**Background**

Schools and colleges want a robotic hand that shows how tendons move human fingers. An integrator fits each one to a customer's own bench, supply and computer. The product is a life-size, tendon-driven robotic right hand on a bench stand.

**Goals**

- Adult size: 180 to 220 mm from the heel of the palm to the middle fingertip.
- Five digits, each driven separately. Fingers have three bending joints and the thumb two, each moving from straight to 90°.
- The fingers fan out until index and little finger stand at least 35° apart, and stay where they are put.
- Thumb and index finger can meet.
- Rated payload 0.2 kg in a wrap grasp: a slim drinks can, 53 mm across, held through a one-hour lesson.
- One stop control on the product ends all driven motion. Resetting it must not start any.
- Any digit, tendon or drive can be replaced on site with hand tools.

**Constraints**

- At most 460 mm high, on a footprint of at most 220 × 220 mm, and at most 800 g.
- Some benches have four M5 fixings on a 175 mm square. On others the hand stands free, and must not tip under a 1.5 N push anywhere on the palm.
- The site supplies 6 V at up to 15 A through an XT60 plug. Commands come by USB.
- Dry indoor rooms, up to 25 °C.
- Fifty hands a year. This is a cheap product, and cost weighs heavily.
- The maker is a small 3D-printing workshop. It has no budget for moulds, and one person assembles each hand.

# The design

## Loads that a classroom puts on it

1. **Two loads set the drives.** The can weighs 0.2 × 9.81 = 1.96 N and must be held for an hour. Someone will also hold the hand palm up and lift that load with one straight finger. At 101.5 mm from the knuckle it asks 199 N mm, and the return cord adds 11.5. That short lift sizes the servo; the long grip sets the holding current.

2. **Tipping sets the base.** The hand weighs about 6.4 N and its palm reaches 290 mm up. On a 110 mm wide stand alone it tips at 6.4 × 55 / 290 = 1.2 N, which is too little. Four legs therefore reach out to feet on the 175 mm square, and the M5 holes pass through those feet.

## Where five motors fit

3. **One motor per digit, with one line through all its joints.** A servo at every joint means 14 × 55 g = 770 g, which leaves almost nothing for the hand.

4. **The servos sit in the forearm.** Five standard cases side by side are 100 mm wide, and the palm is about 85. One column in the forearm takes 4 × 48 + 54 = 246 mm. Two by two takes 109 mm, with the fifth servo on the thumb side. The single column would make the hand about 551 mm high, against 460 allowed; this layout gives 414.

5. **The servos face alternate ways.** Their tabs are 54 mm long, so on one face they would collide at 48 mm spacing. The frame is 16 mm deep because screws enter one crossbar from both faces, 7 mm each.

## Closing and opening a finger

6. **Tendon arms of 7, 3.9 and 2.9 mm** at knuckle, middle and end joint take in 34.6 mm over 90° each. A 12 mm spool radius takes in π × 12 = 37.7 mm in half a turn. At 11 mm it would take in 34.6, with no slack.

7. **A standard metal-gear servo: 0.36 N m rated, 1.08 N m at stall.** The finger lift needs 211 / 7 = 30 N at the knuckle. Friction of 0.15 over 76° of bends raises that to about 37 N, or 0.44 N m at the spool. A micro servo stalls near 0.18 N m, or 15 N. The controller allows 0.5 N m (42 N) for a lift and 0.36 N m (30 N) for a grip.

8. **An elastic cord on the back opens each digit.** A second driven line would have to pay out exactly what the first takes in, whichever joint bends first; elastic takes up the difference. A screw before each joint sets its own tension. The joints then start to bend at 3 × 3.8 / 7 = 1.6 N, 2.5 × 2.8 / 3.9 = 1.8 N and 2.3 × 2.6 / 2.9 = 2.1 N of tendon, so the knuckle leads.

9. **Joints are forks over grooved tongues on 2 mm stainless pins.** The pins are fixed in the fork and free in the tongue. At 42 N the shortest turning bore, in the end joint's tongue, carries 42 / (2 × 5) = 4 MPa. The 0.5 mm braided polyethylene line leaves each bone over a 3.5 mm radius, where a 30 N grip presses 30 / (3.5 × 0.5) = 17 MPa.

## Fan, thumb and heel

10. **The fan is set by hand.** Each finger base straddles a palm lug and turns on an M3 screw with a spring washer. Index and little finger open from 9° to 39° apart. Motors would add drives for a pose that seldom changes.

11. **The thumb's root is fixed, and its hinges are rolled 50° toward the fingers.** A sixth servo to swing it would raise the stall current to 6 × 2.5 = 15 A, the whole supply. Rolled hinges bring the thumb's pad to the side of the index tip.

12. **A heel stands 15 mm out from the palm.** The can lies on it, and the fingers hook over the can and press it into the corner. The heel carries weight that fingertips would otherwise hold by friction alone.

## Heat and stopping

13. **After a grip closes, the current falls to 0.2 A.** That leaves 0.2 × 0.4 / 0.012 = 6.7 N in each tendon and 1.2 W in each servo. The frame is estimated to reach 55 °C in a 25 °C room. PLA softens near there, so the plastic is PETG.

14. **A latching rocker in the deck cuts the servo rail** and leaves the controller running. The controller reads that rail and ends all pulses when it drops; only a new command arms the hand again.

## Making fifty a year

There are 21 different plastic shapes, so moulds are out of reach. All are filament-printed in PETG.

- **Palm:** solid, printed on its back, so that its layers run along the wrist struts. Tendon ways are printed in; lugs are skimmed and drilled.
- **Frame:** printed flat, with insert and eyelet seats drilled.
- **Bones:** printed on their backs, with pin bores reamed in a jig.
- **Finger and thumb bases:** printed on their sides, then drilled. A flat side gives the finger base a bed; the thumb base needs support beside its rolled head.
- **Spools, stand, lid:** each has a flat face to print on.
- **Controller board:** etched FR4 with an Arduino Nano, and a current shunt and resettable fuse per servo.
- **Bought:** servos, horns, pins, eyelets, beads, sleeves, cord, line, screws, nuts, washers, inserts, cable ties, connectors, inlet, switch and feet.

Servo leads run down the forearm, three of them under a cable tie, and pass through two windows in the deck to keyed headers. The windows pass a plug, so a servo comes out without cutting its lead.

## Assembly and service

1. Set inserts in frame and stand, and eyelets in the frame; fit inlet and switch; screw frame to stand.
2. Screw in the servos and close both ties.
3. Stand the palm's struts in the frame's mortises and fix them with four M3 screws.
4. Pin each digit together on its base. Thread its cord, pull the tail on a spring balance, and close the screws from the tip downward.
5. Lay nuts in the palm lugs, push the fingers on and tighten the pivots. Screw on the thumb.
6. Fit board, plugs, lid and feet.
7. Drive the servos to open, then fit horns and spools.
8. Thread the tendons and clamp them just taut. Test the stop.

A finger comes off with its tendon and one pivot screw. A tendon's bead lies in an open fingertip pocket.

## Check against the brief

- Hand length: met, about 199 mm in a range of 180 to 220.
- Five separate drives, 14 joints, 90°: met; the fork floors stop the joints about 3° later.
- Fan: met, 39° against 35°. Holding: estimated 0.37 N m of friction, and 0.22 after 0.2 mm of creep, against 0.07 from the index tendon; to be tested.
- Thumb meets index: expected at 47% and 92% of their strokes; to be tested. No pinch load is rated.
- 0.2 kg can for an hour: estimated to hold at a friction of 0.2; grip and temperature to be tested.
- Stop and reset: provided; to be tested.
- Replacement with hand tools: met; a new drive also needs new cable ties, its lead cut to length and its plug crimped on again.
- Height 414 mm of 460, footprint 195 × 195 mm of 220 × 220: met. Mass: 650 g estimated, but the limit of 800 g isn't shown to be kept. The estimate allows 150 g for the stand with its electrics, while stand and lid hold about 180 cm³ of PETG, or 228 g if solid. Their infill must be set and the mass summed anew before release; to be weighed.
- M5 square of 175 mm: met, with 5.5 mm holes.
- Free-standing push: estimated 6.4 × (87.5 - 5) / 290 = 1.8 N at the top of the palm, with the weight 5 mm off centre; to be tested. At a fingertip it is only about 1.3 N.
- Supply: met, 12.5 A with all five stalled. XT60 and USB: met.
- Dry rooms up to 25 °C: suitable, subject to the temperature test; nothing is sealed.
- Fifty a year without moulds: met, as all 21 plastic shapes are printed. Cost: not costed; parts, print time and assembly hours have to be priced.

Trade-offs that I accept:

- A single-finger lift overloads the servo's rating, so the digit lets go after about a minute.
- A load that bends a finger shut meets only the cord.
- The wrist struts are 6.8 and 3.7 mm wide at the foot, and how far the palm tilts in a full grip is to be tested. That point stays open: the tilt must also be calculated, and the struts widened if it is too much.
- The thumb stays open in the can grasp.
- There are no force sensors; servo current is the only sign of grip.

design.py (build123d, millimetres) builds the pieces and their assembly, and ends with product, the parts list, where each made piece names the folder of its shop programs. Its other words: bodies: what moves as one, the first standing still; joins: how the copies of a body hold; joints: a tree, each at 0 in the pose drawn; stops: copies that meet at the end of a range; couples: gears, screws, belts and cables; cables: drawn only; order: each copy with the way it comes from, and how far; show: about six seconds of the product at work; yearly: how many are made in a year; spec: the ratings, loads, sizes and flows of such a product; drives: what moves each axis; tools: tool points with their payload. Part 1 of 2:

FILE: design.py
"""Tendon-driven five-finger hand: a right hand, its back toward -y, on a forearm of five standard servos."""

import math
from collections import namedtuple

from build123d import *


# ---------------------------------------------------------------- digits
# A bone stands on its pin: X along the pin, +Y the palm side, Z toward the fingertip.
# radius: of the fork round its pin; arm, cord: pin to tendon and to return cord, with the joint straight;
# depth: of the bone's back beyond the joint; cam: y and z of the centre of the hub that the cord wraps
Joint = namedtuple("Joint", "radius tongue arm depth pin cord cam")
KNUCKLE = Joint(9, 9.4, 7, 6.7, 18, 3.8, (1.2, 2.4))
MIDDLE_JOINT = Joint(6.5, 7, 3.9, 5.6, 14, 2.8, (0.8, 2.2))
END_JOINT = Joint(5.2, 5.6, 2.9, 4.8, 12, 2.6, (0.4, 1.8))
THUMB_KNUCKLE = KNUCKLE._replace(radius=8, arm=5.4, cord=MIDDLE_JOINT.cord, cam=MIDDLE_JOINT.cam)
BEND = 90  # range of each joint; about 3 degrees further the fork's floor meets the tongue
PIN_D, FORK_BORE, TONGUE_BORE = 2, 2, 2.1  # pins h9 are drawn 0.01 under, in reamed forks and free in the tongues
KNURL_D, KNURL_L, KNURL_RIDGES = 2.1, 2.5, 10  # one end of each pin bites into its prong
PIN_RECESS = 3.6  # on both lobes; the press closes on their floors, which are a pin's length apart
SIDE_PLAY, ROLL_PLAY, SHOULDER_PLAY = 0.25, 0.3, 0.5
CHANNEL_D, BORE_D, GROOVE_W = 1.6, 1.8, 2  # tendon's channel in a bone; round ways of cord and tendon
LIP_R, LIP_WALL = 3.5, 2.2  # the tendon leaves each channel round this radius, so far under the bone's face
CLAMP_D, CLAMP_L, CLAMP_PILOT = 2, 6, 1.6  # a blunt screw pinches the return cord in each base, and at the band of each bone but the tip
CLAMP_HEAD, CLAMP_HEAD_H, CLAMP_BOSS, CLAMP_ROOM = 3.5, 1.4, 3.8, 4.2
CLAMP_SEAT, CLAMP_DRILLED = 4.9, 0.5  # the pilot hole's mouth and end, before and past the cord's axis
CLAMP_GAP = 0.5  # what the screw leaves of the cord's 1.5; it tightens on the cord, and its head stays clear of the seat
SLEEVE_D, SLEEVE_L, SLEEVE_CRIMP = 2.5, 2.5, 1  # the cord ends in a crimped sleeve, under the tendon's bead
TAIL_ANGLE, TAIL_CLAMP, TAIL_L, THUMB_TAIL_L = 45, 2.8, 11, 7.5  # the cord leaves through the back of its base, where its tail is pulled to set it
KNOT_BACK, KNOT_ARM, SLEEVE_ARM = 6.5, 2, 1.5  # fingertip to its pocket, and the offsets of tendon and cord there
POCKET_L, POCKET_W, POCKET_FLOOR = 4.8, 3.4, -SLEEVE_ARM - SLEEVE_D / 2
BEAD_D, BEAD_BORE = 3, 0.8  # the tendon's knot is smaller than its channel, so it pulls on a bead
BAND_H, BAND_PROUD = 1.4, 0.5  # the tie round each bone is printed with it
TENDON_D, CORD_D = 0.5, 1.5

# length pin to pin; widths at the fork, the waist and the head; height of the band
Bone = namedtuple("Bone", "length fork waist head band")
BONES = {
    "index": (Bone(50, 22, 12.4, 14, 30), Bone(23, 17, 11.2, 11.4, 13), Bone(28, 14, 8.4, 8.8, 15)),
    "middle": (Bone(55, 25, 12.8, 14.6, 32), Bone(27, 18, 11, 11.4, 16), Bone(29, 14, 9, 9.2, 17)),
    "ring": (Bone(51, 23, 12.4, 13.6, 31), Bone(24, 18, 10, 10.6, 15), Bone(25, 14.5, 8.4, 9.2, 14)),
    "little": (Bone(41, 20, 10.2, 11.4, 26), Bone(20, 15, 10.2, 10.4, 12), Bone(19, 12.5, 8.2, 8.6, 8)),
    "thumb": (Bone(25, 19, 13, 13, 14), Bone(31, 15.5, 9.6, 9, 19)),
}
FINGER_JOINTS = (KNUCKLE, MIDDLE_JOINT, END_JOINT)
DIGITS = list(BONES)
FINGERS = DIGITS[:4]
JOINTS = {**dict.fromkeys(FINGERS, FINGER_JOINTS), "thumb": (THUMB_KNUCKLE, MIDDLE_JOINT)}
THUMB_Y, THUMB_ROLL = 1, 50  # the thumb is rolled toward the fingers, so that its pad meets the side of the closed index tip
# centre of each knuckle, and the digit's lean toward +x
KNUCKLES = {"index": ((-43.5, 0, 299), -6), "middle": ((-18.5, 0, 303), -1.5), "ring": ((7, 0, 301), 3),
            "little": ((29.5, 0, 293.5), 3), "thumb": ((-44, THUMB_Y, 232.5), -66)}
SPREAD = {"index": (-10, 0), "middle": (-3, 3), "ring": (0, 10), "little": (0, 20)}

# Bases, from the knuckle down. Rows: z, left, right, back, palm side, fullness, valley
BASE_ROWS = [(-38, -2.6, 2.6, -6.2, 5.6, 3, 0), (-37.2, -3.9, 3.9, -7.2, 6.3, 3, 0), (-34.5, -5, 5, -8.2, 7.6, 3.2, 0),
             (-23, -5.3, 5.3, -9.4, 10.2, 3.6, 0), (-17, -5.3, 5.3, -9.4, 10.5, 3.8, 0), (-9.5, -5.3, 5.3, -9, 9.2, 4, 0)]
BASE_W = KNUCKLE.tongue
BASE_BANDS, BASE_CROTCH, PIVOT_DROP, PALM_LEG_END = (-14.5, -35), -15, 23, -33.5
BASE_MOUTH, FAN_ANGLE, FAN_R = (0, 7.8, -18), 27, 6  # the tendon enters by an open fan in the palm-side leg, close to the pivot
LEG_PLAY, PIVOT_BORE, PIVOT_SCREW_L, HEAD_ROOM = 0.35, 3.1, 10, 6.4
WASHER_SEAT, NUT_SEAT = -6, 0.5  # y, in the back leg and in the palm's lug; the screw ends 1 inside the lug
WASHER_D, WASHER_T, SPRING_WASHER_D, SPRING_WASHER_T = 6, 0.5, 5.6, 1  # ISO 7092 and DIN 7980, M3
THUMB_ROWS = [(-52.5, 2.2, 4.4, -11, -4, 3, 0), (-50.5, 0.4, 5, -12, -3.6, 4, 0), (-42.5, -3.6, 5.1, -13.2, -3.2, 4, 0), (-35, -5.1, 5.1, -14, -2.8, 4, 0),
              (-22, -5.2, 5.2, -14.4, -1.5, 4, 0), (-14, -5.2, 5.2, -13.8, 0.5, 4, 0), (-8.5, -5.2, 5.2, -10, 2, 4, 0)]
THUMB_HEAD = 14  # knuckle to the flat on the palm's edge that takes the tendon's pull
THUMB_SCREWS, THUMB_SCREW_L, THUMB_SCREW_SEAT, THUMB_PILOT_L = (-18.5, -30.5), 19, 8.7, 7.6

# ---------------------------------------------------------------- palm, in the product's x and z
PLATE_T, PLATE_EDGE = 7, 0.7  # at the finger lugs
BAR_BACK, BAR_FACE, STRUT_FACE, PAD_FACE = -6, 11.5, 15, 9  # y; below the lugs the plate is deep enough to hold the tendons inside
BAR_TOP, RAMP_TOP, WINDOW_TOP, PAD_TOP = 224.5, 230.5, 215, 254.6
HEEL_FACE, HEEL_BOTTOM, HEEL_TOP, HEEL_EDGE = 24, 216.5, 231.5, 1  # the bar stands out on the palm side as a heel, under what the fingers press down
LUG_HALF = BASE_W / 2 + 0.5
SCALLOPS = [(-31, 279.3), (-6, 280.7), (18, 276.9)]
THUMB_EDGE = [(-46.6, 274), (-43.5, 264.2), (-38, 262.6), (-33.5, 261.5), (-30, 256), (-28.3, 247.5), (-28.3, 237), (-30.5, 228.5), (-37, 222)]
LITTLE_EDGE = [(35, 266), (33.2, 253.5), (31.2, 243), (31, 230), (29, 223)]
LEFT_STRUT, RIGHT_STRUT = (-17.2, -24.2), (20.3, 22)  # inner edges: x at the foot and at the window's top
# x, z, half length, half width, slope
OVALS = [(-18.5, 271, 14.5, 3.8, 3), (17.3, 269.3, 6.2, 3.5, 5), (3.7, 261.5, 9.3, 4.6, 0), (5.5, 248.5, 6.5, 5.1, 0), (-22.5, 238.5, 3, 3, 0),
         (-1.7, 237.2, 14.6, 5, -6), (-1.7, 223.5, 5.9, 5.4, 0), (17, 221.3, 7.7, 3.1, 0), (-18, 227.3, 3, 2, -23)]
TRIANGLES = [[(-20, 244.6), (-24.4, 248.6), (-24.4, 257.5), (-22.6, 262.4), (-18.8, 263.2), (-13.4, 259.6), (-7.6, 254.2), (-6.6, 250.4), (-11.5, 246.4)],
             [(16.8, 256.6), (21.3, 258.2), (28.5, 253.6), (25.6, 246.6), (20.2, 241.4), (15.8, 247)],
             [(19.8, 231.8), (19.4, 234.2), (22.6, 236.8), (26.6, 238.2), (27.7, 234), (24, 230.9)]]
THUMB_LEDGE, THUMB_SEAT = (0, -28), [(7, WINDOW_TOP - 1), (7, 218), (-1.7, 223.5), (-1.7, 235)]
BOSS_D, BOSS_X, BOSS_Y, BOSS_END = 11, 0, HEEL_FACE - 3.5, -22  # round boss behind the thumb's head, placed from its knuckle
# Each tendon bends once inside the palm, on an arc: x and z of its corner, and its radius
PALM_BENDS, PALM_BEND_Y = {"index": (-8.7, 230, 8), "middle": (-4, 230.3, 8), "ring": (7, 226, 20), "little": (15.5, 228.5, 20)}, 4.5
THUMB_BEND, THUMB_BEND_R, CROSSING_R = -22, 12, 20
EYELET_D, EYELET_BORE, FLARE = 2, 1.4, 0.5  # brass, in the thin guide rib
EYE_L, EYE_SEAT = 5, 2.1  # each eyelet's flared ends lie in the countersinks of its eye
TENON_BOTTOM, WRIST_SCREW_Z, WRIST_SCREW_YS = 163, 168, (-1, 10)  # the struts' feet stand in mortises of the frame, two screws in each
WRIST_SCREW_L, WRIST_HEAD_ROOM, WRIST_HEAD_SINK = 10, 6.1, 1.7
FIT = 0.15  # play a side where printed pieces locate each other
WRIST_INSERTS = [(x, y, WRIST_SCREW_Z) for x in (LEFT_STRUT[0] + FIT, RIGHT_STRUT[0] - FIT) for y in WRIST_SCREW_YS]
HEAD_BOTTOM, HEAD_FACE, GUIDE_TOP = 160, 17.5, 24.5  # the frame's head, and its rib that lifts three tendons over the servos
GUIDE_EYES, GUIDE_EYE_Y = {"index": -19, "middle": -8, "ring": 3}, 21

# ---------------------------------------------------------------- servos and spools
# A servo stands on the underside of its tabs: Z along the output, which lies toward +X. Standard 40 x 20 size, 25-tooth spline.
CASE_L, CASE_W, CASE_BELOW, CASE_ABOVE = 40.5, 20, 27, 9
TAB_L, TAB_T, TAB_PITCH = 54, 2.5, (48, 10)
CASE_SCREW_PITCH, CASE_SCREW_SEAT = (36.5, 15.4), -25.6
OUTPUT_X, SPLINE_D, SPLINE_TEETH, SPLINE_Z = 10, 5.9, 25, (12, 16)
GROMMET_L, GROMMET_W, GROMMET_Z = 2.5, 4.6, -23.5
HORN_D, HORN_Z, HORN_HOLES_R = 20, (16, 18), 7  # its holes are drilled out to clear the spool's screws
LINE_R, SPOOL_D, SPOOL_Z, SPOOL_TOP, LINE_Z = 12, 28, (13.5, 20.5), 23, 17
ANCHOR_ANGLE, ANCHOR_D = 8, 1.4  # wrap of the line with the digit straight, and its hole in the groove's floor
LEAD_NOTCH = (7.3, 4)  # beyond the case, and across: the lead bends aside in it as the servo goes in
SERVO_STALL, SERVO_RATED, SERVO_SPEED = 1.08, 0.36, 400  # N m, N m, degrees a second, at 6 V
# What the controller allows each servo, which gives 0.4 N m an ampere
VOLTS, RAIL_VOLTS = 6, 4.5  # under RAIL_VOLTS the drives count as stopped
GRIP_AMPS, LIFT_AMPS, HOLD_AMPS, HEAT_JOULES = 0.9, 1.25, 0.2, 200
START_SPEED, RUN_SPEED, EASE_SPEED = 40, 130, 5  # degrees a second

# ---------------------------------------------------------------- forearm
FRAME_W, FRAME_TOP, FRAME_SHOULDER, SEAM_Z = 48, 179, 173, 161
FRAME_FRONT, FRAME_BACK = -10, 6
COLUMN, UPPER_ROW = 10.1, 132
LOWER_ROW = UPPER_ROW - TAB_PITCH[0]
LOWEST_ROW = LOWER_ROW - 7  # the little servo's tab stays clear of the ring servo's grommet and lead
SIDE_X, SIDE_Y, SIDE_Z, LUG_T = -(FRAME_W + CASE_W) / 2, 12, 131, 8
TOE_REACH, TOE_H, WEB_T = 3.5, 4, 3.2  # the toe over the side servo's case takes its tendon's pull
FOOT_BACK, FOOT_RIB, FOOT_H = 18, 11, (9, 13)
FOOT_SCREWS = [(x, y) for x in (-19.5, 19.5) for y in (-4.5, 12.5)]
KEY_W, KEY_T, KEY_H = 20, 6, 3
CROSSING = [(21.2, FRAME_FRONT, 159), (16, -3.5, 176)]  # the little finger's tendon crosses to the palm side
TIE_W, TIE_T, UPPER_TIE_Z, LOWER_TIE_Z = 2.5, 1, 133.8, 92
# centre of the tabs; the way of the output along y; the end at which it lies, along z; the side of the spool that the line leaves, along x
Servo = namedtuple("Servo", "at out end side")
SERVOS = {"index": Servo((SIDE_X, SIDE_Y, SIDE_Z), 1, -1, 1), "middle": Servo((-COLUMN, FRAME_BACK, LOWER_ROW), 1, -1, -1),
          "ring": Servo((COLUMN, FRAME_BACK, UPPER_ROW), 1, -1, -1), "little": Servo((COLUMN, FRAME_FRONT, LOWEST_ROW), -1, -1, 1),
          "thumb": Servo((-COLUMN, FRAME_FRONT, UPPER_ROW), -1, 1, 1)}

# ---------------------------------------------------------------- stand and electrics
STAND_W, STAND_D, STAND_R, STAND_Y, STAND_TOP, STAND_WALL, DECK_T = 110, 116, 8, 14, 43, 2.4, 4
RUBBER_H, LID_T, POST_H = 3, 3, 7
LID_TOP = RUBBER_H + LID_T
LID_SCREWS = [(x * 38, STAND_Y + y * (STAND_D / 2 - 6)) for x in (-1, 1) for y in (-1, 1)]
FOOT_PITCH, FOOT_Y, FOOT_D, FIXING_D = 175, 5, 16, 5.5  # the square is centred under the hand's weight
FEET = [(x * FOOT_PITCH / 2, FOOT_Y + y * FOOT_PITCH / 2) for x in (-1, 1) for y in (-1, 1)]
LEG_W, RIM_W, RIM_H = 20, 4, 5
# The board hangs under the deck, so that fuse, plugs and terminals face the lid. These places are in its own x and y.
LEAD_WINDOWS, WINDOW_SIZE = [(-24, -13.5), (-24, 6)], (6, 10, 1.5)  # through board and deck; a plug passes them
NANO_AT = (-7, 35.1)  # its pin 1
BOARD_X, BOARD_Y, BOARD_T = (-48.5, 31.5), (-30, 38), 1.6
BOARD = Location((3, 0, STAND_TOP - DECK_T - POST_H), (0, 180, 0))
BOARD_SCREWS = [(-43.5, -25), (26.5, -25), (26.5, 33), (-43.5, 11)]
FIRST_HEADER, HEADER_PITCH = (-13, -4), 8
HEADERS = {d: (FIRST_HEADER[0] + k * HEADER_PITCH, FIRST_HEADER[1]) for k, d in enumerate(DIGITS)}
PIN_PITCH, POST_W, CONTACT_W = 2.54, 0.64, 1.4  # three-pole servo connector
HEADER_FLOOR, HEADER_H, PLUG_H = 2.5, 9, 14
SUPPLY_TERMINAL, STOP_TERMINAL, TERMINAL_PITCH = (3.5, 31), (16.5, 31), 5.08  # their pins stand well clear of the frame screws' heads
TERMINAL_MOUTH, TERMINAL_Z = 5.3, BOARD_T + 4
USB_Y, USB_Z, USB_W, USB_H = NANO_AT[1] - 3 * PIN_PITCH, 26, 13, 12
INLET_X, INLET_Z, INLET_SCREWS, INLET_POLES, INLET_FLANGE = 0, 24, 25, 7.2, 2.5  # XT60E-M panel inlet
SWITCH_AT, SWITCH_CUTOUT = (-13.5, 53), (19.4, 13.1)  # a 19 x 13 snap-in rocker in the deck: it is pressed downward, between the feet
CORE_D, POWER_D = 1.2, 2.4

# ---------------------------------------------------------------- holes
INSERT_D, INSERT_L, INSERT_HOLE, WRIST_INSERT_HOLE = 4, 6, 8, 10
M3_CLEAR, SMALL_CLEAR, TAB_PILOT, SMALL_PILOT = 3.4, 2.4, 2.3, 1.75
SMALL_HEAD_ROOM, LEAD_IN = 4.6, 0.4

UP = (Align.CENTER, Align.CENTER, Align.MIN)
DOWN = (Align.CENTER, Align.CENTER, Align.MAX)


# ================================================================ helpers
def facing(at, way):
    """A place whose Z points along way."""
    return Plane(at, z_dir=way).location


def across(y):
    """A sketch plane at y, in the product's x and z; it extrudes toward -y."""
    return Plane.XZ.offset(-y)


def rod(a, b, d, past=0):
    way = (Vector(b) - Vector(a)).normalized()
    return Solid.make_cylinder(d / 2, (Vector(b) - Vector(a)).length + 2 * past, Plane(Vector(a) - way * past, z_dir=way))


def slab(x, y, z):
    """A block between two values on each axis."""
    return Solid.make_box(*(abs(b - a) for a, b in (x, y, z)), Plane((min(x), min(y), min(z))))


def bore(at, way, d, depth, lead=LEAD_IN):
    """A hole from at along way, with a lead-in at its mouth."""
    wall = [(0, 0, -0.2), (d / 2 + lead + 0.2, 0, -0.2), (d / 2, 0, lead), (d / 2, 0, depth), (0, 0, depth)]
    return Solid.revolve(Face(Wire.make_polygon(wall)), 360, Axis.Z).moved(facing(at, way))


def cut(*tools):
    add(list(tools), mode=Mode.SUBTRACT)


def row_at(rows, z):
    """The row at z, on curves that pass through the given rows and never overshoot them."""
    rates = [[(v - u) / (b[0] - a[0]) for u, v in zip(a, b)] for a, b in zip(rows, rows[1:])]
    slopes = [rates[0], *([2 * p * q / (p + q) if p * q > 0 else 0 for p, q in zip(a, b)] for a, b in zip(rates, rates[1:])), rates[-1]]
    k = max(i for i in range(len(rows) - 1) if i == 0 or rows[i][0] <= z)
    h = rows[k + 1][0] - rows[k][0]
    t = (z - rows[k][0]) / h
    return [(1 + 2 * t) * (1 - t) ** 2 * a + t * (1 - t) ** 2 * h * p + t * t * (3 - 2 * t) * b + t * t * (t - 1) * h * q
            for a, b, p, q in zip(rows[k], rows[k + 1], slopes[k], slopes[k + 1])]


def outline(z, left, right, back, front, fullness, valley, grow=0, count=28):
    """A rounded section at z. fullness: 2 an ellipse, 6 nearly square; valley sinks the middle of its back, which leaves two lobes."""
    points = []
    for k in range(count):
        turn = math.pi / 4 + 2 * math.pi * k / count
        u, v = math.cos(turn), math.sin(turn)
        r = (abs(u) ** fullness + abs(v) ** fullness) ** (-1 / fullness)
        sunk = 1 - (v < 0) * valley * math.exp(-(r * u / 0.42) ** 4)
        points.append(Vector((left + right) / 2 + r * u * ((right - left) / 2 + grow), (back + front) / 2 + r * v * (sunk * (front - back) / 2 + grow), z))
    return Wire([Edge.make_spline(points, periodic=True, parameters=list(range(count + 1)))])


def lofted(rows, count=22):
    """A smooth solid along Z through the rows; its sections stand closer toward the ends."""
    first, last = rows[0][0], rows[-1][0]
    shares = [0.25 * k / count + 0.75 * (1 - math.cos(math.pi * k / count)) / 2 for k in range(count + 1)]
    return Solid.make_loft([outline(*row_at(rows, first + (last - first) * s)) for s in shares])


def band(rows, z):
    return Solid.extrude(Face(outline(z - BAND_H / 2, *row_at(rows, z)[1:], grow=BAND_PROUD)), Vector(0, 0, BAND_H))


def band_knot(rows, z):
    return Solid.make_box(2.6, 1.6, 2.2).moved(Pos(-1.3, row_at(rows, z)[4] - 0.5, z - 1.1))


def course(points, radius):
    """Points and directions along a line through the given corners, each rounded by radius."""
    points = [Vector(p) for p in points]
    ways = [(b - a).normalized() for a, b in zip(points, points[1:])]
    out = [(points[0], ways[0])]
    for corner, u, v in zip(points[1:], ways, ways[1:]):
        back = radius * math.tan(math.radians(u.get_angle(v)) / 2)
        out += [(corner - u * back, u), (corner + v * back, v)]
    out.append((points[-1], ways[-1]))
    return [spot for spot, before in zip(out, [None] + out) if before is None or (spot[0] - before[0]).dot(spot[1]) > 0.2]


def tunnel(corners, radius):
    """A tendon's round way; it bends on arcs inside the piece, so that the line leaves its mouths straight."""
    with BuildPart() as tube:
        with BuildLine() as way:
            FilletPolyline(*corners, radius=radius)
        with BuildSketch(Plane(way.line @ 0, z_dir=way.line % 0)):
            Circle(BORE_D / 2)
        sweep(path=way.line)
    return tube.part


# ================================================================ digits
def tongue(joint, z, shank, edge):
    """The head of a joint at height z. Its beak on the back meets the floor of the next fork when the digit is straight."""
    r = joint.radius - ROLL_PLAY
    with BuildPart() as head:
        with BuildSketch(Plane.YZ.shift_origin((0, 0, z))):
            with BuildLine():
                Polyline((-r, joint.radius - r / 2), (-r, -shank), (r, -shank), (r, 0))
                CenterArc((0, 0), r, 0, 75)
                Line((r * math.cos(math.radians(75)), r * math.sin(math.radians(75))), (-r / 2, joint.radius))
                CenterArc((-r / 2, joint.radius - r / 2), r / 2, 90, 90)
            make_face()
        extrude(amount=joint.tongue / 2, both=True)
        sides = head.faces().filter_by(Axis.X).edges()
        fillet([e for e in sides if e.center().Z > z - shank + 0.1], edge)
    return head.part


def groove(joint, z):
    """The slit round a tongue's hub. The hub is a cam: as the joint bends, the cord's arm grows with the tendon's."""
    back, palm_side = CORD_D / 2 - joint.cord, joint.arm - TENDON_D / 2
    with BuildPart() as slit:
        with BuildSketch(Plane.YZ.shift_origin((0, 0, z))):
            Rectangle(3 * joint.radius, 2 * (joint.radius + ROLL_PLAY))
            with Locations(joint.cam):
                Circle(joint.cam[0] - back, mode=Mode.SUBTRACT)
            with Locations((back, joint.cam[1])):
                Rectangle(palm_side - back, 2 * joint.radius, align=(Align.MIN, Align.MAX), mode=Mode.SUBTRACT)
        extrude(amount=GROOVE_W / 2, both=True)
    return slit.part


def tongue_bore(joint, z):
    return [bore((s * joint.tongue / 2, 0, z), (-s, 0, 0), TONGUE_BORE, joint.tongue / 2 + 0.1, 0.3) for s in (1, -1)]


def lip(joint, way):
    """y and z, from the pin, at which the tendon meets the round lip beyond the joint (way 1) or before it (-1)."""
    return joint.arm, way * (joint.radius + (way < 0) * ROLL_PLAY + LIP_R * math.sin(math.radians(BEND / 2)))


def channel(digit, k):
    """y and z at the two ends of the tendon's straight run in a bone."""
    length, joints = BONES[digit][k].length, JOINTS[digit]
    if k + 1 < len(joints):
        arm, z = lip(joints[k + 1], -1)
        return lip(joints[k], 1), (arm, length + z)
    return lip(joints[k], 1), (KNOT_ARM, length - KNOT_BACK)


def line_at(run, z):
    (y0, z0), (y1, z1) = run
    return y0 + (y1 - y0) * (z - z0) / (z1 - z0)


def roof(run):
    """What the tendon bears on: straight over its run, and round at both ends."""
    first, last = (Vector(y + LIP_R, z) for y, z in run)
    with BuildSketch() as section:
        SlotCenterPoint((first + last) / 2, last, 2 * LIP_R - TENDON_D)
    return section.sketch


def tendon_channel(run, start, end):
    """The channel under a roof, between two heights. Under a lip its floor rises to the next hub, so that a line threads through."""
    arm, under_lip = run[1]
    floor = [(line_at(run, z) + TENDON_D / 2 - CHANNEL_D, z) for z in (start, under_lip)]
    if end > under_lip + 1:
        floor.append((arm - TENDON_D / 2, end))
    with BuildPart() as way:
        with BuildSketch(Plane.YZ):
            Polygon((run[0][0] + LIP_R, start), (arm + LIP_R, end), *reversed(floor), align=None)
            add(roof(run), mode=Mode.SUBTRACT)
        extrude(amount=CHANNEL_D / 2, both=True)
    return way.part


def cord_channel(digit, k):
    length, joints = BONES[digit][k].length, JOINTS[digit]
    start = (0, -joints[k].cord, joints[k].radius)
    if k + 1 < len(joints):
        return start, (0, -joints[k + 1].cord, length - joints[k + 1].radius - ROLL_PLAY)
    return start, (0, -SLEEVE_ARM, length - KNOT_BACK)


def cord_tail(joint, length):
    """A point of the cord in a base, so far from the floor of the knuckle's groove."""
    return Vector(0, -joint.cord, -joint.radius) + Vector(0, 0, -length).rotate(Axis.X, -TAIL_ANGLE)


def base_clamp(joint):
    """The seat of the cord's screw in a base. The thumb's lies on -X, since its shank covers the other side."""
    return cord_tail(joint, TAIL_CLAMP) + (-CLAMP_SEAT if joint is THUMB_KNUCKLE else CLAMP_SEAT, 0, 0)


def bone_clamp(digit, k):
    """The seat of the cord's screw in a bone. A clamp there gives each joint its own length of cord."""
    z = BONES[digit][k].band
    return Vector(CLAMP_SEAT, line_at([p[1:] for p in cord_channel(digit, k)], z), z)


def clamp_boss(seat):
    return rod(seat, (0, seat.Y, seat.Z), CLAMP_BOSS)


def clamp_hole(seat):
    """Room for the head, and the pilot hole. That ends at the far wall of the cord's bore, which is the clamp's anvil."""
    pilot, room, drilled = CLAMP_PILOT / 2, CLAMP_ROOM / 2, CLAMP_SEAT + CLAMP_DRILLED
    wall = [(0, -CLAMP_L), (room, -CLAMP_L), (room, 0), (pilot + 0.3, 0), (pilot, 0.3), (pilot, drilled), (0, drilled + 0.6 * pilot)]
    return Solid.revolve(Face(Wire.make_polygon([(r, 0, z) for r, z in wall])), 360, Axis.Z).moved(facing(seat, (-seat.X, 0, 0)))


def bone_rows(digit, k):
    size, joint, run = BONES[digit][k], JOINTS[digit][k], channel(digit, k)
    r, lobe = joint.radius, (size.fork - joint.tongue) / 2
    # z, width, depth of the back and of the palm side, fullness, depth of the back between its lobes
    rows = [(-r * math.sin(a), size.fork - lobe * 1.1 * (1 - math.cos(a)) ** 1.3, r * math.cos(a), r * math.cos(a), 3.2, joint.depth * math.cos(a))
            for a in map(math.radians, (78, 62, 42, 20, 0))]
    rows.append((0.23 * size.length, size.waist + 0.55 * (size.fork - size.waist), joint.depth + 0.6 * (r - joint.depth), joint.arm + LIP_WALL, 3.2, joint.depth))
    if k + 1 < len(BONES[digit]):
        ahead, waist, back = JOINTS[digit][k + 1].radius, 0.48 * size.length, joint.depth - 0.5
        rows += [(waist, size.waist, back, line_at(run, waist) + LIP_WALL, 3, back), (size.length - ahead - SHOULDER_PLAY, size.head, ahead + 0.1, ahead + 0.1, 3.6, ahead + 0.1)]
    else:
        pad, waist, blunt = joint.depth - 0.8, 0.5 * size.length, 0.85 if digit == "index" else 0.4
        rows.append((waist, size.waist, pad + 0.1, line_at(run, waist) + LIP_WALL, 3, pad + 0.1))
        rows += [(size.length - short, size.head * wide, pad * deep, pad * deep, 3, pad * deep) for short, wide, deep in ((4.5, 1, 1), (1.6, 0.85 + 0.15 * blunt, 0.8), (0, blunt, 0.35))]
    return [(z, -w / 2, w / 2, -back, front, n, 2 * (back - sunk) / (back + front)) for z, w, back, front, n, sunk in rows]


def bone(digit, k):
    """A fork with two lobes, a waisted shaft, and a tongue or a fingertip."""
    size, joint, rows = BONES[digit][k], JOINTS[digit][k], bone_rows(digit, k)
    r, half, end = joint.radius, joint.tongue / 2 + SIDE_PLAY, cord_channel(digit, k)[1][2]
    with BuildPart() as part:
        add(lofted(rows))
        add(band(rows, size.band))
        add(band_knot(rows, size.band))
        with BuildSketch(Plane.XZ):  # the fork's slot, flared at its mouth
            Polygon((half, r), (-half, r), (-half, -0.6 * r), (-half - 0.15 * r, -r), (half + 0.15 * r, -r), (half, -0.6 * r), align=None)
        extrude(amount=2 * r, both=True, mode=Mode.SUBTRACT)
        cut(*(rod((s * joint.pin / 2, 0, 0), (s * size.fork, 0, 0), PIN_RECESS) for s in (1, -1)))
        cut(*(bore((s * joint.pin / 2, 0, 0), (-s, 0, 0), FORK_BORE, joint.pin / 2 - 1, 0.3) for s in (1, -1)))
        if k + 1 < len(BONES[digit]):
            ahead = JOINTS[digit][k + 1]
            add(tongue(ahead, size.length, ahead.radius + 1, 0.8))
            cut(groove(ahead, size.length))
            for hole in tongue_bore(ahead, size.length):
                cut(hole)
            add(clamp_boss(bone_clamp(digit, k)))
            cut(clamp_hole(bone_clamp(digit, k)))
        else:  # pocket for the cord's sleeve and the tendon's bead and knot, open to the palm side
            with BuildSketch(across(r)), Locations((0, end + (POCKET_L - POCKET_W) / 2)):
                SlotOverall(POCKET_L, POCKET_W, rotation=90)
            extrude(amount=r - POCKET_FLOOR, mode=Mode.SUBTRACT)
        cut(rod(*cord_channel(digit, k), BORE_D, 0.4))
        cut(tendon_channel(channel(digit, k), r - 0.1, end + 0.1))
    return part.part


def make_index_first_bone():
    return bone("index", 0)


def make_index_second_bone():
    return bone("index", 1)


def make_index_tip():
    return bone("index", 2)


def make_middle_first_bone():
    return bone("middle", 0)


def make_middle_second_bone():
    return bone("middle", 1)


def make_middle_tip():
    return bone("middle", 2)


def make_ring_first_bone():
    return bone("ring", 0)


def make_ring_second_bone():
    return bone("ring", 1)


def make_ring_tip():
    return bone("ring", 2)


def make_little_first_bone():
    return bone("little", 0)


def make_little_second_bone():
    return bone("little", 1)


def make_little_tip():
    return bone("little", 2)


def make_thumb_first_bone():
    return bone("thumb", 0)


def make_thumb_tip():
    return bone("thumb", 1)


NUT_AF, NUT_H = 5.5, 1.5  # ISO 4035 M3


def tail_bore(joint):
    return rod(cord_tail(joint, 0), cord_tail(joint, TAIL_L), BORE_D, 0.5)


def base_channel():
    """From the fan in the palm-side leg, over a round crest and under the knuckle's lip."""
    _, crest, mouth = BASE_MOUTH
    top, tail, half = 0.1 - KNUCKLE.radius - ROLL_PLAY, PALM_LEG_END - 1, CHANNEL_D / 2
    arm, under_lip = lip(KNUCKLE, -1)
    spread = half + (mouth - tail) * math.tan(math.radians(FAN_ANGLE))
    with BuildPart() as way:
        with BuildSketch(Plane.YZ):
            with BuildLine():
                FilletPolyline((arm - TENDON_D / 2, top), (arm - 1.3, under_lip), (crest, mouth), (crest - 1.4, -PIVOT_DROP), (crest - 1.8, tail), radius=FAN_R)
                Polyline((crest - 1.8, tail), (crest + LIP_R + 1, tail), (crest + LIP_R + 1, mouth), (arm + LIP_R, top), (arm - TENDON_D / 2, top))
            make_face()
            add(roof([(crest + 1.1, mouth + 0.5), (arm, under_lip)]), mode=Mode.SUBTRACT)
        extrude(amount=BASE_W, both=True)
        with BuildSketch(Plane.XZ):
            with BuildLine():
                for s in (1, -1):
                    FilletPolyline((s * half, 0), (s * half, mouth), (s * spread, tail), radius=FAN_R)
                Line((-half, 0), (half, 0))
                Line((-spread, tail), (spread, tail))
            make_face()
        extrude(amount=2 * BASE_W, both=True, mode=Mode.INTERSECT)
    return way.part


def make_finger_base():
    """Two legs straddle a lug of the palm. The pivot screw draws the back leg alone against the lug, so no leg has to bend,
    however wide the slot is printed. The palm-side leg has no hole: the tendon passes over 2.5 of unbroken plastic."""
    face, back, tail = PLATE_T / 2 + LEG_PLAY, -PLATE_T / 2, BASE_ROWS[0][0]
    with BuildPart() as part:
        add(lofted(BASE_ROWS, 16))
        for z in BASE_BANDS:
            add(band(BASE_ROWS, z))
        add(band_knot(BASE_ROWS, BASE_BANDS[0]))
        Box(BASE_W, 40, 200, mode=Mode.INTERSECT)
        add(tongue(KNUCKLE, 0, KNUCKLE.radius + 1, 1.5))
        add(clamp_boss(base_clamp(KNUCKLE)))
        cut(base_channel())
        with BuildSketch(Plane.YZ):  # the slot, with its lead-in; the palm-side leg is the shorter one
            Polygon((face, BASE_CROTCH), (back, BASE_CROTCH), (back, tail + 1), (back - 1, tail - 1), (face + 9, tail - 1), (face + 9, PALM_LEG_END),
                    (face + 0.7, PALM_LEG_END), (face, PALM_LEG_END + 0.7), align=None)
        extrude(amount=8, both=True, mode=Mode.SUBTRACT)
        for feature in (groove(KNUCKLE, 0), *tongue_bore(KNUCKLE, 0), tail_bore(KNUCKLE), clamp_hole(base_clamp(KNUCKLE))):
            cut(feature)
        with Locations(facing((0, WASHER_SEAT, -PIVOT_DROP), (0, -1, 0))):
            Cylinder(HEAD_ROOM / 2, PLATE_T, align=UP, mode=Mode.SUBTRACT)
            Cylinder(PIVOT_BORE / 2, -WASHER_SEAT, align=DOWN, mode=Mode.SUBTRACT)
    return part.part


THUMB_SOLE = -PLATE_T / 2 - THUMB_Y
ROLLED = Rot(0, 0, -THUMB_ROLL)


def thumb_head():
    """The thumb's knuckle stands on the palm's edge."""
    joint = THUMB_KNUCKLE
    with BuildPart() as head:
        add(tongue(joint, 0, THUMB_HEAD, 1.5))
        with BuildSketch(Plane.YZ):
            Polygon((-joint.radius, -THUMB_HEAD), (2 - joint.radius, -THUMB_HEAD), (-joint.radius, 1 - joint.radius), align=None)
        extrude(amount=BASE_W, both=True, mode=Mode.SUBTRACT)
    return head.part


def make_thumb_base():
    """Its flat sole lies in a pocket across the back of the palm, and its rolled head reaches round the palm's edge."""
    joint, foot = THUMB_KNUCKLE, -THUMB_HEAD
    with BuildPart() as part:
        add(lofted(THUMB_ROWS, 16))
        Box(BASE_W, 40, 200, mode=Mode.INTERSECT)
        cut(slab((-BASE_W, BASE_W), (THUMB_SOLE, BASE_W), (-60, foot)))
        add(thumb_head().moved(ROLLED))
        add(clamp_boss(base_clamp(joint)).moved(ROLLED))
        for feature in (groove(joint, 0), *tongue_bore(joint, 0), tendon_channel([(joint.arm, foot - 1), lip(joint, -1)], foot - 0.1, 0.1 - joint.radius - ROLL_PLAY),
                        tail_bore(joint), clamp_hole(base_clamp(joint))):
            cut(feature.moved(ROLLED))
        cut(*(bore((0, THUMB_SOLE, z), (0, -1, 0), SMALL_PILOT, THUMB_PILOT_L, 0.3) for z in THUMB_SCREWS))
    return part.part


def knuckle_place(digit):
    centre, lean = KNUCKLES[digit]
    return Location(centre, (0, lean, 0))


def bone_place(digit, k):
    return knuckle_place(digit) * (ROLLED if digit == "thumb" else Location()) * Pos(0, 0, sum(b.length for b in BONES[digit][:k]))


def bead_place(digit):
    k = len(BONES[digit]) - 1
    y, z = channel(digit, k)[1]
    return bone_place(digit, k) * Pos(0, y, z - (POCKET_W - BEAD_D) / 2)


def sleeve_place(digit):
    """Its rim bears on the round end of the pocket."""
    k = len(BONES[digit]) - 1
    return bone_place(digit, k) * Pos(cord_channel(digit, k)[1]) * Pos(0, 0, -math.sqrt(POCKET_W ** 2 - SLEEVE_D ** 2) / 2)


def clamp_places(digit):
    """The cord's screws, one before each joint of a digit."""
    seats = [(bone_place(digit, 0), base_clamp(JOINTS[digit][0])), *((bone_place(digit, k), bone_clamp(digit, k)) for k in range(len(BONES[digit]) - 1))]
    head_clear = CLAMP_L + CLAMP_GAP - BORE_D / 2 - CLAMP_SEAT
    return [place * facing(seat, (seat.X, 0, 0)) * Pos(0, 0, head_clear) for place, seat in seats]


def pivot_place(finger):
    return knuckle_place(finger) * Pos(0, 0, -PIVOT_DROP)


def nut_place(finger):
    return pivot_place(finger) * Location((0, NUT_SEAT, 0), (-90, 0, 30))


def point(place, p):
    return (place * Pos(*p)).position


def heading(place, way):
    return point(place, way) - place.position


# ================================================================ palm and forearm
def lug_top(finger):
    """Two facets, which the crotch of the finger's base meets at the ends of its spread."""
    rise, (least, most) = PIVOT_DROP + BASE_CROTCH, SPREAD[finger]
    corners = [point(pivot_place(finger) * Rot(0, a, 0), (x, 0, rise)) for a, x in ((least, -LUG_HALF), (least, -1.5), (most, 1.5), (most, LUG_HALF))]
    return [(c.X, c.Z) for c in corners]


GUIDE_EYE_MOUTHS = [Vector(x, GUIDE_EYE_Y, FRAME_SHOULDER) for x in GUIDE_EYES.values()]


def eye(mouth):
    sunk = FLARE - (EYE_SEAT - EYELET_D) / 2
    return bore(mouth, (0, 0, -1), EYE_SEAT, EYE_L / 2, sunk) + bore(mouth - (0, 0, EYE_L), (0, 0, 1), EYE_SEAT, EYE_L / 2, sunk)


def first_guide(digit):
    if digit == "thumb":
        return point(bone_place(digit, 0), (0, THUMB_KNUCKLE.arm, THUMB_BEND))
    return Vector(CROSSING[0] if digit == "little" else (GUIDE_EYES[digit], GUIDE_EYE_Y, FRAME_SHOULDER - EYE_L))


def leaves(digit):
    """Where a tendon leaves its spool."""
    return point(wrap(digit, 0), (LINE_R, 0, LINE_Z))


def palm_way(digit):
    """A tendon's three corners from the forearm to its base, and the radius of its bend in the palm."""
    if digit == "thumb":
        return [leaves(digit), first_guide(digit), point(bone_place(digit, 0), (0, THUMB_KNUCKLE.arm, 1 - THUMB_HEAD))], THUMB_BEND_R
    x, z, radius = PALM_BENDS[digit]
    start = Vector(CROSSING[-1]) if digit == "little" else first_guide(digit) + (0, 0, EYE_L)
    return [start, Vector(x, PALM_BEND_Y, z), point(knuckle_place(digit), BASE_MOUTH)], radius


def make_palm():
    """Openwork plate, lower bar and two wrist struts, in one piece; it stands where it lies in the product."""
    lugs, half, thumb = [lug_top(f) for f in FINGERS], FRAME_W / 2, knuckle_place("thumb")
    with BuildPart() as part:
        with BuildSketch(Plane.XZ) as front:
            with BuildLine():
                for lug in lugs:
                    Polyline(*lug)
                for left, low, right in zip(lugs, SCALLOPS, lugs[1:]):
                    ThreePointArc(left[-1], low, right[0])
                Spline(lugs[0][0], *THUMB_EDGE)
                Spline(lugs[-1][-1], *LITTLE_EDGE)
                FilletPolyline((LEFT_STRUT[0], FRAME_TOP), (LEFT_STRUT[1], WINDOW_TOP), (RIGHT_STRUT[1], WINDOW_TOP), (RIGHT_STRUT[0], FRAME_TOP), radius=2)
                for corner, outer, inner in ((THUMB_EDGE[-1], -half, LEFT_STRUT[0]), (LITTLE_EDGE[-1], half, RIGHT_STRUT[0])):
                    Polyline(corner, (outer, FRAME_SHOULDER), (outer, TENON_BOTTOM), (inner, TENON_BOTTOM), (inner, FRAME_TOP))
            make_face()
            widest = front.vertices().sort_by(Axis.X)
            fillet([widest[0], widest[-1]], 0.5)
        extrude(amount=HEEL_FACE + 1, both=True)
        with BuildSketch(Plane.YZ) as side:  # in depth: struts, bar with its heel, the pad that covers the tendons, and the lugs
            Polygon((BAR_BACK, TENON_BOTTOM), (STRUT_FACE, TENON_BOTTOM), (STRUT_FACE, FRAME_TOP), (BAR_FACE, WINDOW_TOP), (HEEL_FACE, HEEL_BOTTOM), (HEEL_FACE, HEEL_TOP), (PAD_FACE, HEEL_TOP),
                    (PAD_FACE, PAD_TOP), (PLATE_T / 2, PAD_TOP + 1.5), (PLATE_T / 2, 300), (-PLATE_T / 2, 300), (-PLATE_T / 2, RAMP_TOP), (BAR_BACK, BAR_TOP), align=None)
            fillet(side.vertices().group_by(Axis.X)[-1], HEEL_EDGE)
        extrude(amount=60, both=True, mode=Mode.INTERSECT)
        chamfer(part.edges().group_by(Axis.Z)[0], 0.6)
        with Locations(thumb * Pos(BOSS_X, BOSS_Y - THUMB_Y, BOSS_END)):
            Sphere(BOSS_D / 2)
            Cylinder(BOSS_D / 2, -BOSS_END - THUMB_HEAD + 0.3, align=UP)
        with BuildSketch(Plane.XZ):
            for x, z, a, b, slope in OVALS:
                with Locations((x, z)):
                    Ellipse(a, b, rotation=slope)
            for corners in TRIANGLES:
                add(Face(Wire([Edge.make_spline([Vector(c) for c in corners], periodic=True)])))
        extrude(amount=HEEL_FACE + BOSS_D, both=True, mode=Mode.SUBTRACT)
        plate = [f for f in part.faces().filter_by(Axis.Y) if round(abs(f.center().Y), 2) in (PLATE_T / 2, PAD_FACE)]
        fillet([e for f in plate for rim in f.inner_wires() for e in rim.edges() if rim.bounding_box().min.Z > RAMP_TOP + 1], PLATE_EDGE)
        ledge = [point(thumb, (-BASE_W / 2 - FIT, 0, z)) for z in THUMB_LEDGE]
        with BuildSketch(across(-PLATE_T / 2)):  # seat for the thumb's base, with a ledge along its lower edge
            Polygon(*((p.X, p.Z) for p in ledge), (ledge[1].X, WINDOW_TOP - 1), *THUMB_SEAT, (ledge[0].X, THUMB_SEAT[-1][1]), align=None)
        extrude(amount=PLATE_T, mode=Mode.SUBTRACT)
        with BuildSketch(Plane(thumb * Rot(90, 0, 0))):  # flat for the thumb's head
            Polygon((-10.5, -7), (-7.5, -THUMB_HEAD), (9, -THUMB_HEAD), (13, -7), align=None)
        extrude(amount=HEEL_FACE + BOSS_D, both=True, mode=Mode.SUBTRACT)
        for seat in thumb_screws():
            cut(rod(seat, seat + (0, HEEL_FACE, 0), SMALL_HEAD_ROOM))
            cut(bore(seat, (0, -1, 0), SMALL_CLEAR, THUMB_SCREW_L, 0.2))
        cut(*(bore(point(pivot_place(f), (0, -PLATE_T / 2, 0)), (0, 1, 0), PIVOT_BORE, PLATE_T, 0.3) for f in FINGERS))
        with BuildSketch(*(Plane(nut_place(f)) for f in FINGERS)):  # each pivot's nut lies in its lug, shut in by the base's palm-side leg
            RegularPolygon(NUT_AF / 2 + FIT, 6, major_radius=False)
        extrude(amount=PLATE_T, mode=Mode.SUBTRACT)
        for seat, way in wrist_screws():
            cut(rod(seat, seat + way * 2 * WRIST_HEAD_SINK, WRIST_HEAD_ROOM), rod(seat, seat - way * 6, M3_CLEAR))
        for digit in DIGITS:
            cut(tunnel(*palm_way(digit)))
    return part.part


def thumb_screws():
    return [point(knuckle_place("thumb"), (0, THUMB_SCREW_SEAT - THUMB_Y, z)) for z in THUMB_SCREWS]


def wrist_screws():
    """The seat of each head, and the way that it faces."""
    return [(Vector(s * (FRAME_W / 2 - WRIST_HEAD_SINK), y, WRIST_SCREW_Z), Vector(s, 0, 0)) for s in (-1, 1) for y in WRIST_SCREW_YS]


def servo_place(digit):
    at, out, end, _ = SERVOS[digit]
    return Plane(at, x_dir=(0, 0, end), z_dir=(0, out, 0)).location


def output_place(digit):
    return servo_place(digit) * Pos(OUTPUT_X, 0, 0)


def tab_screws(digit):
    """The side servo's upper tab stays empty: the toe and the cable tie hold that end."""
    ends = (1,) if digit == "index" else (1, -1)
    return [servo_place(digit) * Pos(e * TAB_PITCH[0] / 2, s * TAB_PITCH[1] / 2, 0) for e in ends for s in (1, -1)]

def make_forearm_frame():
    """A ladder with two servo windows; it stands where it lies in the product."""
    half, depth, room = FRAME_W / 2, FRAME_BACK - FRAME_FRONT, 0.25
    left, right, lug_top_z = LEFT_STRUT[0] + FIT, RIGHT_STRUT[0] - FIT, SIDE_Z - CASE_L / 2 - 2 * room
    with BuildPart() as part:
        with BuildSketch(across(FRAME_BACK)):
            Polygon((-half, STAND_TOP), (half, STAND_TOP), (half, FRAME_SHOULDER), (right, FRAME_SHOULDER), (right, FRAME_TOP), (left, FRAME_TOP),
                    (left, FRAME_SHOULDER), (-half, FRAME_SHOULDER), align=None)
            with Locations(*((x, z) for x, _, z in (SERVOS[d].at for d in DIGITS[1:]))):
                Rectangle(CASE_W + 2 * room, CASE_L + 2 * room, mode=Mode.SUBTRACT)
        extrude(amount=depth)
        chamfer([e for face in part.faces().filter_by(Axis.Y) for rim in face.inner_wires() for e in rim.edges()], LEAD_IN)
        with BuildSketch(Plane.YZ), Locations((FRAME_FRONT, SEAM_Z)):  # the line under the wrist block
            Rectangle(0.9, 0.9, rotation=45)
        extrude(amount=half, both=True, mode=Mode.SUBTRACT)
        with BuildSketch(Plane.YZ):  # head and tendon guide
            Polygon((FRAME_BACK, HEAD_BOTTOM), (HEAD_FACE, HEAD_BOTTOM), (HEAD_FACE, FRAME_SHOULDER - EYE_L), (GUIDE_TOP, FRAME_SHOULDER - EYE_L),
                    (GUIDE_TOP, FRAME_SHOULDER), (FRAME_BACK, FRAME_SHOULDER), align=None)
        extrude(amount=half, both=True)
        fillet(part.edges().filter_by(Axis.Z).group_by(Axis.Y)[-1], 3)
        sole, web_top, toe = SIDE_Z + CASE_L / 2, FRAME_SHOULDER - EYE_L, -half - TOE_REACH
        add(slab((-half, WEB_T - half), (FRAME_BACK, SIDE_Y + CASE_ABOVE), (sole, web_top)))
        with BuildSketch(across(SIDE_Y + CASE_ABOVE)):  # toe, behind the side servo's upper tab
            Polygon((toe, sole + LEAD_IN), (toe + LEAD_IN, sole), (-half, sole), (-half, sole + 2 * TOE_H), (toe, sole + TOE_H), align=None)
        extrude(amount=CASE_ABOVE - TAB_T - 2 * room)
        near, far, mouth = BAR_BACK - FIT, STRUT_FACE + FIT, FRAME_SHOULDER - 0.6
        for start, end in ((-half, left), (right, half)):  # mortises for the struts
            with BuildSketch(Plane.YZ.offset(start)):
                Polygon((near, TENON_BOTTOM), (far, TENON_BOTTOM), (far, mouth), (far + 0.6, FRAME_SHOULDER), (near - 0.6, FRAME_SHOULDER), (near, mouth), align=None)
            extrude(amount=end - start, mode=Mode.SUBTRACT)
        with BuildSketch(Plane.YZ.offset(-half), Plane.YZ.offset(half - FOOT_RIB)):  # heels
            Polygon((FRAME_BACK, STAND_TOP), (FOOT_BACK, STAND_TOP), (FOOT_BACK, STAND_TOP + FOOT_H[0]), (FRAME_BACK, STAND_TOP + FOOT_H[1]), align=None)
        extrude(amount=FOOT_RIB)
        with BuildSketch(Plane.XY.offset(lug_top_z)):  # lug under the side servo
            Polygon((-half, SIDE_Y), (SIDE_X - 8, SIDE_Y), (SIDE_X - 8, SIDE_Y - LUG_T), (-half - 6, SIDE_Y - LUG_T), (-half, SIDE_Y - LUG_T - 6),
                    (-half + 3, SIDE_Y - LUG_T - 6), (-half + 3, SIDE_Y), align=None)
        extrude(amount=6.5, dir=(0, 0, -1))
        add(slab((-KEY_W / 2, KEY_W / 2), (FRAME_FRONT, FRAME_FRONT + KEY_T), (STAND_TOP - KEY_H, STAND_TOP)))
        chamfer(part.edges().group_by(Axis.Z)[0], 0.6)
        for digit in DIGITS[1:]:  # a stepped notch lets each grommet pass, with its lead
            for long, wide in ((GROMMET_L + 2 * room, GROMMET_W + 2 * room), LEAD_NOTCH):
                cut(slab((CASE_L / 2, CASE_L / 2 + long), (-wide / 2, wide / 2), (-depth, 0)).moved(servo_place(digit)))
        cut(*(bore(s.position, heading(s, (0, 0, -1)), TAB_PILOT, LUG_T + 0.1) for d in DIGITS for s in tab_screws(d)))
        cut(*(bore(at, (-at[0], 0, 0), INSERT_D, WRIST_INSERT_HOLE, 0.2) for at in WRIST_INSERTS))
        cut(*map(eye, GUIDE_EYE_MOUTHS))
        cut(*(bore((x, y, STAND_TOP), (0, 0, 1), INSERT_D, INSERT_HOLE, 0.2) for x, y in FOOT_SCREWS))
        cut(tunnel([leaves("little"), *CROSSING, palm_way("little")[0][1]], CROSSING_R))
    return part.part


def make_spool():
    """Sits over the horn. The line passes a closed hole in the groove's floor, and is knotted round the clamp screw on +X.
    With the digit open that hole faces the first guide, so a line that went slack is drawn back into the groove."""
    rim, core = SPOOL_D / 2, LINE_R - TENDON_D / 2
    with BuildPart() as part:
        with BuildSketch(Plane.XZ):
            Polygon((3.3, HORN_Z[1]), (HORN_D / 2 + FIT, HORN_Z[1]), (HORN_D / 2 + FIT, SPOOL_Z[0] + LEAD_IN), (HORN_D / 2 + FIT + LEAD_IN, SPOOL_Z[0]),
                    (rim, SPOOL_Z[0]), (rim, SPOOL_Z[0] + 0.8), (core, LINE_Z - 0.45), (core, LINE_Z + 0.45), (rim, SPOOL_Z[1] - 0.8),
                    (rim, SPOOL_Z[1]), (rim - SPOOL_TOP + SPOOL_Z[1], SPOOL_TOP), (3.3, SPOOL_TOP), align=None)
        revolve(axis=Axis.Z)
        with Locations((0, 0, SPOOL_TOP)), PolarLocations(HORN_HOLES_R, 3, -90, 270):
            Hole(SMALL_PILOT / 2)
        cut(rod((LINE_R, 0, LINE_Z - 0.45), (LINE_R, 0, SPOOL_TOP), ANCHOR_D))
    return part.part


# ================================================================ stand
INLET = Plane((INLET_X, STAND_Y + STAND_D / 2, INLET_Z), x_dir=(1, 0, 0), z_dir=(0, 1, 0)).location
SWITCH = Pos(*SWITCH_AT, STAND_TOP)


def make_stand():
    """Carries the controller board on four posts; it is open underneath."""
    deck = STAND_TOP - DECK_T
    with BuildPart() as part:
        with BuildSketch(Plane.XY.offset(LID_TOP)), Locations((0, STAND_Y)):
            RectangleRounded(STAND_W, STAND_D, STAND_R)
        extrude(amount=STAND_TOP - LID_TOP)
        chamfer(part.edges().group_by(Axis.Z)[-1], 1.5)
        with BuildSketch(Plane.XY.offset(LID_TOP)):
            with Locations((0, STAND_Y)):
                RectangleRounded(STAND_W - 2 * STAND_WALL, STAND_D - 2 * STAND_WALL, STAND_R - STAND_WALL)
            with Locations((0, STAND_Y)), GridLocations(2 * LID_SCREWS[-1][0], STAND_D, 2, 2):  # posts for the lid's screws
                RectangleRounded(8.6, 21, 4, mode=Mode.SUBTRACT)
        extrude(amount=deck - LID_TOP, mode=Mode.SUBTRACT)
        for s in (1, -1):  # ribs for the inlet's screws
            add(slab((s * INLET_SCREWS / 2 - 3.2, s * INLET_SCREWS / 2 + 3.2), (INLET_Z - deck, 3.5), (-8, -1)).moved(INLET))
            cut(bore(point(INLET, (s * INLET_SCREWS / 2, 0, 0)), (0, -1, 0), TAB_PILOT, 8))
        cut(slab((-8.2, 8.2), (-4.4, 4.4), (-STAND_WALL, 0)).moved(INLET))
        with Locations(SWITCH * Pos(0, 0, -STAND_WALL)):  # the deck is thinned for the rocker's barbs
            Box(SWITCH_CUTOUT[0] + 4, SWITCH_CUTOUT[1] + 4, DECK_T, align=DOWN, mode=Mode.SUBTRACT)
        cut(slab((STAND_W / 2 - STAND_WALL, STAND_W / 2), (USB_Y - USB_W / 2, USB_Y + USB_W / 2), (USB_Z - USB_H / 2, USB_Z + USB_H / 2)))  # USB mini-B plug
        with BuildSketch(Plane.XY.offset(deck)):
            with Locations(*((p.X, p.Y) for p in (point(BOARD, (x, y, 0)) for x, y in LEAD_WINDOWS))):
                RectangleRounded(*WINDOW_SIZE)
            with Locations((0, FRAME_FRONT + KEY_T / 2)):
                Rectangle(KEY_W + 2 * FIT, KEY_T + 2 * FIT)
            with Locations(SWITCH_AT):
                Rectangle(*SWITCH_CUTOUT)
            with Locations(*FOOT_SCREWS):
                Circle(M3_CLEAR / 2)
        extrude(amount=DECK_T, mode=Mode.SUBTRACT)
        chamfer([e for rim in part.faces().sort_by(Axis.Z)[-1].inner_wires() for e in rim.edges()], LEAD_IN)
        posts = [point(BOARD, (x, y, 0)) for x, y in BOARD_SCREWS]
        with Locations(*posts):
            Cylinder(3.5, POST_H, align=UP)
        cut(*(bore(post, (0, 0, 1), TAB_PILOT, POST_H + 1.6) for post in posts))
        cut(*(bore((x, y, LID_TOP), (0, 0, 1), INSERT_D, INSERT_HOLE + 1, 0.2) for x, y in LID_SCREWS))
    return part.part


def make_lid():
    """Closes the stand from below. Its rim locates the stand, and four legs reach out to the feet."""
    corners = [Vector(x * (STAND_W / 2 - STAND_R), STAND_Y + y * (STAND_D / 2 - STAND_R)) for x in (-1, 1) for y in (-1, 1)]
    with BuildPart() as part:
        with BuildSketch(Plane.XY.offset(RUBBER_H)):
            with Locations((0, STAND_Y)):
                RectangleRounded(STAND_W + 2 * RIM_W, STAND_D + 2 * RIM_W, STAND_R + RIM_W)
            for corner, foot in zip(corners, FEET):
                SlotCenterPoint((corner + foot) / 2, foot, LEG_W)
        extrude(amount=LID_T + RIM_H)
        with BuildSketch(Plane.XY.offset(LID_TOP)), Locations((0, STAND_Y)):
            RectangleRounded(STAND_W + 4 * FIT, STAND_D + 4 * FIT, STAND_R + 2 * FIT)
        extrude(amount=RIM_H, mode=Mode.SUBTRACT)
        chamfer(part.edges().group_by(Axis.Z)[0] + part.edges().group_by(Axis.Z)[-1], 0.5)
        cut(*(bore((x, y, RUBBER_H), (0, 0, 1), M3_CLEAR, LID_T, 0.2) for x, y in LID_SCREWS))
        cut(*(bore((x, y, LID_TOP + RIM_H), (0, 0, -1), FIXING_D, LID_T + RIM_H) for x, y in FEET))
    return part.part


def make_controller_board():
    with BuildPart() as part:
        with BuildSketch():
            with Locations((sum(BOARD_X) / 2, sum(BOARD_Y) / 2)):
                Rectangle(BOARD_X[1] - BOARD_X[0], BOARD_Y[1] - BOARD_Y[0])
            with Locations(*BOARD_SCREWS):
                Circle(1.6, mode=Mode.SUBTRACT)
            with Locations(*LEAD_WINDOWS):
                RectangleRounded(*WINDOW_SIZE, mode=Mode.SUBTRACT)
            with Locations(*HEADERS.values()), GridLocations(0, PIN_PITCH, 1, 3):
                Circle(0.5, mode=Mode.SUBTRACT)
        extrude(amount=BOARD_T)
    return part.part


def header_place(digit):
    """Its signal pin lies on its own -Y."""
    x, y = HEADERS[digit]
    return BOARD * Location((x, y, BOARD_T), (0, 0, 180))


# ================================================================ bought parts
def spline_outline(grow=0):
    teeth = 2 * SPLINE_TEETH
    return Face(Wire.make_polygon([Vector(SPLINE_D / 2 + grow - 0.25 * (k % 2), 0).rotate(Axis.Z, 360 * k / teeth) for k in range(teeth)]))


def make_servo_case():
    with BuildPart() as part:
        with Locations((0, 0, -CASE_BELOW)):
            Box(CASE_L, CASE_W, CASE_BELOW + CASE_ABOVE, align=UP)
        fillet(part.edges(), 1)
        with BuildSketch(Plane.XY.offset(-21), Plane.XY.offset(-3.5)):  # seams between bottom, body and top
            Rectangle(CASE_L + 1, CASE_W + 1)
            RectangleRounded(CASE_L - 0.5, CASE_W - 0.5, 1, mode=Mode.SUBTRACT)
        extrude(amount=0.3, mode=Mode.SUBTRACT)
        with BuildSketch():
            RectangleRounded(TAB_L, CASE_W - 1.4, 1)
            with GridLocations(*TAB_PITCH, 2, 2):
                Circle(2.1, mode=Mode.SUBTRACT)
            with GridLocations(TAB_L - 2, TAB_PITCH[1], 2, 2):
                Rectangle(3, 3.4, mode=Mode.SUBTRACT)
        extrude(amount=TAB_T)
        with BuildSketch(Plane.XZ):  # gussets
            Polygon((-TAB_L / 2, TAB_T), (TAB_L / 2, TAB_T), (CASE_L / 2, TAB_T + 2), (-CASE_L / 2, TAB_T + 2), align=None)
        extrude(amount=0.8, both=True)
        with BuildSketch(Plane.XY.offset(CASE_ABOVE)):  # gear cover
            with Locations((OUTPUT_X, 0)):
                Circle(8.8)
            with Locations((0, 0)):
                Circle(5)
        extrude(amount=1)
        with Locations((OUTPUT_X, 0, CASE_ABOVE)):
            Cylinder(5.3, 2.5, align=UP)
            Cylinder(3.03, 8, mode=Mode.SUBTRACT)
        with Locations((-12, 0, CASE_ABOVE)):  # label recess
            Box(11, 14, 0.4, mode=Mode.SUBTRACT)
        with Locations((0, 0, CASE_SCREW_SEAT)), GridLocations(*CASE_SCREW_PITCH, 2, 2):
            Cylinder(2.1, 3, align=DOWN, mode=Mode.SUBTRACT)
            Cylinder(0.9, 20, align=UP, mode=Mode.SUBTRACT)
    return part.part


def make_servo_grommet():
    with BuildPart() as part:
        with BuildSketch(Plane.YZ.offset(CASE_L / 2)), Locations((0, GROMMET_Z)):
            RectangleRounded(GROMMET_W, GROMMET_W + 0.4, 0.8)
        with BuildSketch(Plane.YZ.offset(CASE_L / 2 + GROMMET_L)), Locations((0, GROMMET_Z)):
            RectangleRounded(GROMMET_W - 1.2, GROMMET_W, 0.8)
        loft()
    return part.part


def make_servo_output():
    with BuildPart() as part:
        with Locations((0, 0, SPLINE_Z[0])):
            Cylinder(3, SPLINE_Z[0] - CASE_ABOVE + 3.9, align=DOWN)
        extrude(spline_outline().moved(Pos(0, 0, SPLINE_Z[0])), amount=SPLINE_Z[1] - SPLINE_Z[0], dir=(0, 0, 1))
        with Locations((0, 0, SPLINE_Z[1])):
            Hole(1.5, 6)
    return part.part


def make_horn():
    with BuildPart() as part:
        with Locations((0, 0, SPLINE_Z[0] + 0.2)):
            Cylinder(4.4, HORN_Z[1] - SPLINE_Z[0] - 0.2, align=UP)
        with Locations((0, 0, HORN_Z[0])):
            Cylinder(HORN_D / 2, HORN_Z[1] - HORN_Z[0], align=UP)
        extrude(spline_outline(0.02), amount=SPLINE_Z[1], dir=(0, 0, 1), mode=Mode.SUBTRACT)
        with Locations((0, 0, HORN_Z[1])):
            Hole(1.6)
            with PolarLocations(HORN_HOLES_R, 4):
                Hole(SMALL_CLEAR / 2)
    return part.part
